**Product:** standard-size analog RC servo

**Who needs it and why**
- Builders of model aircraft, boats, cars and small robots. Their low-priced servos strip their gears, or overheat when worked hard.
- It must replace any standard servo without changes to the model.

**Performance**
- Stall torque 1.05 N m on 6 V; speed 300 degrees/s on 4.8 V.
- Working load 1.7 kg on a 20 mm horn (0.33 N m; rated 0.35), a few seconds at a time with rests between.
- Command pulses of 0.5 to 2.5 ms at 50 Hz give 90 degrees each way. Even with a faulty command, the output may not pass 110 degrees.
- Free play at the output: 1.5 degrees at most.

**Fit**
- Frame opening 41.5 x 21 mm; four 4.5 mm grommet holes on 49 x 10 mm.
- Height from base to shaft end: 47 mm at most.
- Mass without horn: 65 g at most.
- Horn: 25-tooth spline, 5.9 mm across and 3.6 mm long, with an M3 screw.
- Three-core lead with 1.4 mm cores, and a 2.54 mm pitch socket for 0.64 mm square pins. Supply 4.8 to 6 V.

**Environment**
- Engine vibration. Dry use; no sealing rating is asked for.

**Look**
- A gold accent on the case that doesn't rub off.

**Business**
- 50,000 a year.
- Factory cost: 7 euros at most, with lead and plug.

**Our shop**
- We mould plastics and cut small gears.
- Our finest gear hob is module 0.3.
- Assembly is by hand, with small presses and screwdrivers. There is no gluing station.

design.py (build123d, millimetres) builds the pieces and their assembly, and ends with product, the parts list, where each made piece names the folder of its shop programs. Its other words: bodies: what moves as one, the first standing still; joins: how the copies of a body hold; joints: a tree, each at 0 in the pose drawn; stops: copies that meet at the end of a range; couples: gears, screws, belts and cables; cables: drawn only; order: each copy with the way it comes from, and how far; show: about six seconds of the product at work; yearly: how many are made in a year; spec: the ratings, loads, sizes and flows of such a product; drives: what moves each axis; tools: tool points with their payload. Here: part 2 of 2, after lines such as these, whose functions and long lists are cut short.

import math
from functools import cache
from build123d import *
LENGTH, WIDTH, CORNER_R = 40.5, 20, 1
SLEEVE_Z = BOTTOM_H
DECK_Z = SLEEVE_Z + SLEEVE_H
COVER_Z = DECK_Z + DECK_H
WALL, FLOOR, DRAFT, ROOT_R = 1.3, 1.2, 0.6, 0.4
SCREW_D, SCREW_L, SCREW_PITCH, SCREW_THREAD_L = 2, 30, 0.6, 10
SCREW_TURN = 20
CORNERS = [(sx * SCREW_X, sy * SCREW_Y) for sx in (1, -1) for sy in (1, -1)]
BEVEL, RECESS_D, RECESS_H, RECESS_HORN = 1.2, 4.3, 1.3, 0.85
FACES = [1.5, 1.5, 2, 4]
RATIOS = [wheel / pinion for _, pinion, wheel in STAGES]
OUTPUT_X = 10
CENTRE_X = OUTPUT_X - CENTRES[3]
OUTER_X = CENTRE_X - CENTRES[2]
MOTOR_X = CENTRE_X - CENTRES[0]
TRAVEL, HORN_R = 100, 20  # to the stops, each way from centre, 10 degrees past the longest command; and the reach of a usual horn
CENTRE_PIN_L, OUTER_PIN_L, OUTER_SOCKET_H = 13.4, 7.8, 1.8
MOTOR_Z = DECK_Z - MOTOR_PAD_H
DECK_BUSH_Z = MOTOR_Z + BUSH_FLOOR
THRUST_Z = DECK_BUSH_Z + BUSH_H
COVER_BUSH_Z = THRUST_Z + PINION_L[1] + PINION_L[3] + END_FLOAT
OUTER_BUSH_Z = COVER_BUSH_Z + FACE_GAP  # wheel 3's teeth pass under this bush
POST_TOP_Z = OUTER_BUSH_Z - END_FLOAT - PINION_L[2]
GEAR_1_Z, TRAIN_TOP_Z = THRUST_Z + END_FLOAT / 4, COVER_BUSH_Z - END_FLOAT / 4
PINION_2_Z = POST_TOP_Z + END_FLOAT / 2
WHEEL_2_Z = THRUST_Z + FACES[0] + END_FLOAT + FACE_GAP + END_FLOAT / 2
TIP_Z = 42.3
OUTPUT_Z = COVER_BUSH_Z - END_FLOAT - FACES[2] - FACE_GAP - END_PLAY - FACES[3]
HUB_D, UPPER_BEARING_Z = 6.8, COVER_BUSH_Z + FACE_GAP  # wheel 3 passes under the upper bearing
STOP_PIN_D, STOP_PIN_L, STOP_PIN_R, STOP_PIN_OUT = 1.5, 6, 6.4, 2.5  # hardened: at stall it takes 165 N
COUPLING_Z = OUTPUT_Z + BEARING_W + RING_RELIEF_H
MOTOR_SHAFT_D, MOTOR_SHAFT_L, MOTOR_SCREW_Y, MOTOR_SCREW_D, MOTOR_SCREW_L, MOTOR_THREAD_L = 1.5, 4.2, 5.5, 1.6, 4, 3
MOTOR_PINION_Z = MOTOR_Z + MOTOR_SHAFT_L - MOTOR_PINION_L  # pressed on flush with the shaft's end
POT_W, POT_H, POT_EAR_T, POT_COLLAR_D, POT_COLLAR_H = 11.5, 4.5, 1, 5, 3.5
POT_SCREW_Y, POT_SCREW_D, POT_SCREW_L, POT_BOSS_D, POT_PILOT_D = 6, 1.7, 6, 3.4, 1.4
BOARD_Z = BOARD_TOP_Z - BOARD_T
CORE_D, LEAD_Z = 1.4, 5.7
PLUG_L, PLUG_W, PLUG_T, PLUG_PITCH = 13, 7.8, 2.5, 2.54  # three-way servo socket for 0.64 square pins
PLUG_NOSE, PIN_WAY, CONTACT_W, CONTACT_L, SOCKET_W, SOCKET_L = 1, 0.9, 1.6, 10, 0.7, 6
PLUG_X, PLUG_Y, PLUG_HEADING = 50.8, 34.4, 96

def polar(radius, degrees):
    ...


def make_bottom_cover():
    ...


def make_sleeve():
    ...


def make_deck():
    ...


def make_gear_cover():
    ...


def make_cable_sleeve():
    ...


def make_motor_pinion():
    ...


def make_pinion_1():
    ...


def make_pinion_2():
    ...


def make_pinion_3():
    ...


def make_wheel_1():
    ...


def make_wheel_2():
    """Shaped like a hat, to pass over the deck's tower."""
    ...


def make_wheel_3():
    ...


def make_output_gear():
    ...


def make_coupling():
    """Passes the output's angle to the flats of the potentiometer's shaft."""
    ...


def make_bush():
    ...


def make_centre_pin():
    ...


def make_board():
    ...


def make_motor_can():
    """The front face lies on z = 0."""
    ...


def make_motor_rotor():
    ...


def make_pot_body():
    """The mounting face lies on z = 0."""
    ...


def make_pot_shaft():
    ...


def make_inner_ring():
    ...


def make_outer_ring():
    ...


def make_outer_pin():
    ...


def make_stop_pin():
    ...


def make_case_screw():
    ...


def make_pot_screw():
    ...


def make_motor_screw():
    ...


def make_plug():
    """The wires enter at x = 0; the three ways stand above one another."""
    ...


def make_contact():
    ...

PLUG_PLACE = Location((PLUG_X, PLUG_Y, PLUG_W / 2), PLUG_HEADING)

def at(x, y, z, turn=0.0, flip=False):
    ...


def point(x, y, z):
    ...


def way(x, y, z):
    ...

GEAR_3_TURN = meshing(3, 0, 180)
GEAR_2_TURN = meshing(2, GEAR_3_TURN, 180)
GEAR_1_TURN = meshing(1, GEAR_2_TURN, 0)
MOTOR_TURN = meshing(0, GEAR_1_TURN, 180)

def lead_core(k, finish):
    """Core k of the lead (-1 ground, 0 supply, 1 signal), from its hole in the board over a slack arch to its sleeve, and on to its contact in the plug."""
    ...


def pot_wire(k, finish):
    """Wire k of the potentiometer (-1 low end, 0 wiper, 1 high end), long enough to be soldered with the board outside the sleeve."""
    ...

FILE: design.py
if __name__ == "__main__":
    bush, inner_ring, outer_ring, contact = make_bush(), make_inner_ring(), make_outer_ring(), make_contact()
    case_screw, pot_screw, motor_screw = make_case_screw(), make_pot_screw(), make_motor_screw()
    assembly = Compound(children=[
        at(0, 0, 0) * make_bottom_cover(),  # Bottom cover-1
        at(0, 0, SLEEVE_Z) * make_sleeve(),  # Sleeve-1
        at(0, 0, DECK_Z) * make_deck(),  # Deck-1
        at(0, 0, COVER_Z) * make_gear_cover(),  # Gear cover-1
        at(LENGTH / 2, 0, LEAD_Z) * make_cable_sleeve(),  # Cable sleeve-1
        *[at(x, y, RECESS_H, math.copysign(SCREW_TURN, y), flip=True) * case_screw for x, y in CORNERS],  # Case screw
        at(MOTOR_X, 0, MOTOR_Z) * make_motor_can(),  # Motor can-1
        at(MOTOR_X, 0, MOTOR_Z) * make_motor_rotor(),  # Motor rotor-1
        *[at(MOTOR_X, side * MOTOR_SCREW_Y, DECK_Z + FLOOR) * motor_screw for side in (1, -1)],  # Motor screw
        at(MOTOR_X, 0, MOTOR_PINION_Z, MOTOR_TURN) * make_motor_pinion(),  # Motor pinion-1
        at(CENTRE_X, 0, THRUST_Z, flip=True) * bush,  # Bush-1
        at(CENTRE_X, 0, COVER_BUSH_Z) * bush,  # Bush-2
        at(OUTER_X, 0, OUTER_BUSH_Z) * bush,  # Bush-3
        at(CENTRE_X, 0, DECK_BUSH_Z) * make_centre_pin(),  # Centre pin-1
        at(OUTER_X, 0, POST_TOP_Z - OUTER_SOCKET_H) * make_outer_pin(),  # Outer pin-1
        at(CENTRE_X, 0, GEAR_1_Z, GEAR_1_TURN) * make_wheel_1(),  # Wheel 1-1
        at(CENTRE_X, 0, GEAR_1_Z, GEAR_1_TURN) * make_pinion_1(),  # Pinion 1-1
        at(OUTER_X, 0, WHEEL_2_Z, GEAR_2_TURN) * make_wheel_2(),  # Wheel 2-1
        at(OUTER_X, 0, PINION_2_Z, GEAR_2_TURN) * make_pinion_2(),  # Pinion 2-1
        at(CENTRE_X, 0, TRAIN_TOP_Z, GEAR_3_TURN, flip=True) * make_wheel_3(),  # Wheel 3-1
        at(CENTRE_X, 0, TRAIN_TOP_Z, GEAR_3_TURN, flip=True) * make_pinion_3(),  # Pinion 3-1
        at(OUTPUT_X, 0, OUTPUT_Z) * make_output_gear(),  # Output gear-1
        at(OUTPUT_X + STOP_PIN_R, 0, OUTPUT_Z + FACES[3] + STOP_PIN_OUT - STOP_PIN_L) * make_stop_pin(),  # Stop pin-1
        at(OUTPUT_X, 0, COUPLING_Z) * make_coupling(),  # Coupling-1
        *[at(OUTPUT_X, 0, z) * inner_ring for z in (OUTPUT_Z, UPPER_BEARING_Z)],  # Inner ring
        *[at(OUTPUT_X, 0, z) * outer_ring for z in (OUTPUT_Z, UPPER_BEARING_Z)],  # Outer ring
        at(OUTPUT_X, 0, DECK_Z) * make_pot_body(),  # Potentiometer body-1
        at(OUTPUT_X, 0, DECK_Z) * make_pot_shaft(),  # Potentiometer shaft-1
        *[at(OUTPUT_X, side * POT_SCREW_Y, DECK_Z - POT_EAR_T, flip=True) * pot_screw for side in (1, -1)],  # Potentiometer screw
        at(0, 0, BOARD_Z) * make_board(),  # Board-1
        PLUG_PLACE * make_plug(),  # Plug-1
        *[PLUG_PLACE * Pos(PLUG_L - PLUG_NOSE - CONTACT_L, 0, k * PLUG_PITCH) * contact for k in (-1, 0, 1)],  # Plug contact
    ])

CASE_PLASTIC = {"material": "PA6-GF30", "finish": "black plastic"}
BRASS = {"material": "brass C360", "finish": "brass"}
BRONZE = {"material": "phosphor bronze", "finish": "#b08d48 bronze"}
STEEL = {"material": "alloy steel 42CrMo4", "finish": "steel"}
ACETAL = {"material": "acetal (POM)", "finish": "white plastic"}
MOTOR = "brushed DC motor 17 x 18, 6 V, 3.4 ohm, 3.1 mN m/A, 1.5 mm shaft, plastic end cap with solder tags"
POT = "servo potentiometer 5 kohm, 220 degrees, 3 mm flatted shaft, with three leads"
BEARING = "ball bearing MR106 6x10x2.5"
ABOVE, BELOW = way(0, 0, 1), way(0, 0, -1)


def put(*copies, side=ABOVE, travel=15):
    return {"put": list(copies), "from": side, "travel": travel}


def hinge(name, x, **more):
    return {"name": name, "type": "hinge", "on": "case", "moves": name, "at": point(x, 0, OUTPUT_Z), "axis": ABOVE, **more}


product = {
    "name": "Analog RC servo with aluminium middle case",
    "yearly": 50000,
    "pieces": {
        "Bottom cover": {"folder": "bottom_cover", **CASE_PLASTIC},
        "Sleeve": {"folder": "sleeve", "material": "aluminium 6063-T6", "finish": "#e2cf8e anodised aluminium"},
        "Deck": {"folder": "deck", **CASE_PLASTIC},
        "Gear cover": {"folder": "gear_cover", **CASE_PLASTIC},
        "Cable sleeve": {"folder": "cable_sleeve", "material": "TPE", "finish": "black rubber"},
        "Motor pinion": {"folder": "motor_pinion", **BRASS},
        "Wheel 1": {"folder": "wheel_1", **ACETAL},
        "Pinion 1": {"folder": "pinion_1", **STEEL},
        "Wheel 2": {"folder": "wheel_2", **BRASS},
        "Pinion 2": {"folder": "pinion_2", **STEEL},
        "Wheel 3": {"folder": "wheel_3", **STEEL},
        "Pinion 3": {"folder": "pinion_3", **STEEL},
        "Output gear": {"folder": "output_gear", **BRONZE},
        "Coupling": {"folder": "coupling", **ACETAL},
        "Bush": {"folder": "bush", **BRASS},
        "Centre pin": {"folder": "centre_pin", "material": "bearing steel 100Cr6", "finish": "steel"},
        "Board": {"folder": "board", "material": "FR4", "finish": "green plastic"},
        "Motor can": {"bought": MOTOR, "material": "steel", "finish": "zinc steel", "grams": 12,
                      "threads": [{"male": False, "d": MOTOR_SCREW_D, "pitch": 0.35, "from": [0, y, 0], "to": [0, y, -MOTOR_THREAD_L]} for y in (MOTOR_SCREW_Y, -MOTOR_SCREW_Y)]},
        "Motor rotor": {"bought": MOTOR, "material": "steel", "finish": "copper", "grams": 5},
        "Potentiometer body": {"bought": POT, "material": "PBT-GF30", "finish": "dark grey plastic", "grams": 1.1},
        "Potentiometer shaft": {"bought": POT, "material": "brass", "finish": "brass", "grams": 0.7},
        "Inner ring": {"bought": BEARING, "material": "bearing steel 100Cr6", "finish": "steel", "grams": 0.2},
        "Outer ring": {"bought": BEARING, "material": "bearing steel 100Cr6", "finish": "steel", "grams": 0.35},
        "Outer pin": {"bought": "needle roller DIN 5402-3 2x7.8, gauge -8/-10, hardened and ground", "material": "bearing steel 100Cr6", "finish": "steel", "grams": 0.2},
        "Stop pin": {"bought": "dowel pin ISO 8734 A 1.5x6, hardened and ground", "material": "bearing steel 100Cr6", "finish": "steel", "grams": 0.08},
        "Case screw": {"bought": "thread-forming screw for plastics 2x30, low pan head, cross recess", "material": "steel", "finish": "nickel", "grams": 0.8,
                       "threads": [{"male": True, "d": SCREW_D, "pitch": -SCREW_PITCH, "from": [0, 0, SCREW_THREAD_L - SCREW_L], "to": [0, 0, -SCREW_L]}]},
        "Potentiometer screw": {"bought": "TAPPING 1.7x6", "finish": "nickel"},
        "Motor screw": {"bought": "ISO7045 M1.6x4"},  # ordered with a thread-locking patch
        "Plug": {"bought": "servo plug housing, 3 ways at 2.54", "material": "PA6", "finish": "black plastic", "grams": 0.2},
        "Plug contact": {"bought": "crimp socket contact for 0.64 square pins, 3 A", "material": "phosphor bronze", "finish": "brass", "grams": 0.08},
    },
    "bodies": {
        "case": [],
        "output": ["Output gear-1", "Stop pin-1", "Coupling-1", "Potentiometer shaft-1", "Outer ring-1", "Inner ring-2"],
        "gear 3": ["Wheel 3-1", "Pinion 3-1"],
        "gear 2": ["Wheel 2-1", "Pinion 2-1"],
        "gear 1": ["Wheel 1-1", "Pinion 1-1"],
        "motor": ["Motor rotor-1", "Motor pinion-1"],
    },
    "joins": [
        *[[f"Pinion {gear}-1", f"Wheel {gear}-1", "press"] for gear in (1, 2, 3)],
        ["Motor pinion-1", "Motor rotor-1", "press"],
        ["Stop pin-1", "Output gear-1", "press"],
        ["Coupling-1", "Output gear-1", "press"],
        ["Outer ring-1", "Output gear-1", "press"],
        ["Outer ring-2", "Gear cover-1", "press"],
        ["Bush-1", "Deck-1", "press"],
        ["Bush-2", "Gear cover-1", "press"],
        ["Bush-3", "Gear cover-1", "press"],
        ["Board-1", "Motor can-1", "solder"],
        *[[f"Plug contact-{k}", "Plug-1", "snap"] for k in (1, 2, 3)],
    ],
    "joints": [hinge("output", OUTPUT_X, range=[-TRAVEL, TRAVEL]), hinge("gear 3", CENTRE_X), hinge("gear 2", OUTER_X), hinge("gear 1", CENTRE_X), hinge("motor", MOTOR_X)],
    "stops": [{"joint": "output", "at": end, "between": ["Stop pin-1", "Gear cover-1"]} for end in (-TRAVEL, TRAVEL)],
    "couples": [
        {"follows": "gear 3", "drive": "output", "ratio": -RATIOS[3], "between": ["Pinion 3-1", "Output gear-1"]},
        {"follows": "gear 2", "drive": "gear 3", "ratio": -RATIOS[2], "between": ["Pinion 2-1", "Wheel 3-1"]},
        {"follows": "gear 1", "drive": "gear 2", "ratio": -RATIOS[1], "between": ["Pinion 1-1", "Wheel 2-1"]},
        {"follows": "motor", "drive": "gear 1", "ratio": -RATIOS[0], "between": ["Motor pinion-1", "Wheel 1-1"]},
    ],
    # At stall 6 V drives 1.7 A through the winding and the bridge's 0.1 ohm: 5.3 mN m x 275.7 x 0.72 (efficiency) = 1.05 N m.
    # A third of it is the working load, in a servo's intermittent duty; 13,800 rpm on 4.8 V gives 60 degrees in 0.2 s.
    "drives": [{"joint": "output", "by": ["Motor can-1", "Motor rotor-1"], "rated": 0.35, "peak": 1.05, "speed": 300, "brake": False}],
    "tools": [{"on": "Output gear-1", "at": point(OUTPUT_X + HORN_R, 0, TIP_Z), "payload_kg": 1.7}],
    # Supply: 4.8 to 6 V from the receiver, 1.7 A at stall and 3 A for a moment in reversing, over the red and black cores (22 AWG) to J1.
    # Signal rail: 3.3 V, 4 mA, from the regulator U1.
    # Command: pulses at 50 Hz over the white core to the analog amplifier, U2 and U3; 1 to 2 ms is 45 degrees each way, 0.5 to 2.5 ms is 90.
    # Motor: soldered into the board at M1, driven by the MOSFET bridge Q2 to Q5 (4 A), with dead time between its diagonals.
    # Sensor: the potentiometer, on the 3.3 V rail, over three wires to RV1; the motor's back-EMF gives the speed that damps the loop.
    # There is no holding brake, fan, fuse or stop button: the drive ends when the pulses end.
    "cables": [lead_core(-1, "black plastic"), lead_core(0, "#d8282a plastic"), lead_core(1, "white plastic"),
               pot_wire(-1, "black plastic"), pot_wire(0, "white plastic"), pot_wire(1, "#d8282a plastic")],
    "order": [
        {"put": ["Deck-1"]},
        put("Bush-1", travel=6),
        put("Potentiometer body-1", "Potentiometer shaft-1", side=BELOW, travel=35),
        put("Potentiometer screw-1", "Potentiometer screw-2", side=BELOW, travel=30),
        {"group": "motor", "steps": [{"put": ["Motor can-1", "Motor rotor-1"]}, put("Motor pinion-1")]},
        put("@motor", side=BELOW, travel=28),
        put("Motor screw-1", "Motor screw-2", travel=8),
        put("Centre pin-1", "Outer pin-1", travel=9),  # pins and teeth are greased as they go in
        *[step for gear in (1, 2) for step in (
            {"group": f"gear {gear}", "steps": [{"put": [f"Wheel {gear}-1"]}, put(f"Pinion {gear}-1")]}, put(f"@gear {gear}", travel=20))],
        {"group": "output", "steps": [{"put": ["Output gear-1"]}, put("Stop pin-1"), put("Coupling-1", side=BELOW),
                                      put("Inner ring-1", "Outer ring-1", side=BELOW)]},
        put("@output", travel=22),  # with the potentiometer at mid travel, and the stop pin away from the other gears
        {"group": "gear 3", "steps": [{"put": ["Wheel 3-1"]}, put("Pinion 3-1", side=BELOW)]},
        put("@gear 3", travel=28),
        {"group": "cover", "steps": [{"put": ["Gear cover-1"]}, put("Bush-2", "Bush-3", side=BELOW), put("Inner ring-2", "Outer ring-2", side=BELOW)]},
        put("@cover", travel=45),
        put("Sleeve-1", side=BELOW, travel=40),  # with the servo now on its roof, and paste in the cradle
        put("Board-1", side=BELOW, travel=45),  # lead and potentiometer wires are soldered in first, the motor's tags once it sits on the pegs
        put("Cable sleeve-1", side=BELOW, travel=50),  # it grips the lead beside the board, and lies on the sleeve's rim
        put("Bottom cover-1", side=BELOW, travel=58),  # once the two trimmers are set
        put(*[f"Case screw-{k}" for k in (1, 2, 3, 4)], side=BELOW, travel=90),
        {"group": "plug", "steps": [{"put": ["Plug-1"]}, put(*[f"Plug contact-{k}" for k in (1, 2, 3)], side=[*polar(-1, PLUG_HEADING), 0])]},
        put("@plug", side=[0, 0, 1]),
    ],
    "show": [{"move": {"output": 90}, "seconds": 1.2}, {"move": {"output": -90}, "seconds": 2}, {"move": {"output": 45}, "seconds": 1.4},
             {"move": {"output": -30}, "seconds": 0.9}, {"move": {"output": 0}, "seconds": 0.5}],
    "spec": {
        "grams": 56,
        "volts": 6,
        "mates": [["Output gear-1", "M3"]],
        "loads": [{"joint": "output", "newton_metres": 1.05}],
    },
}
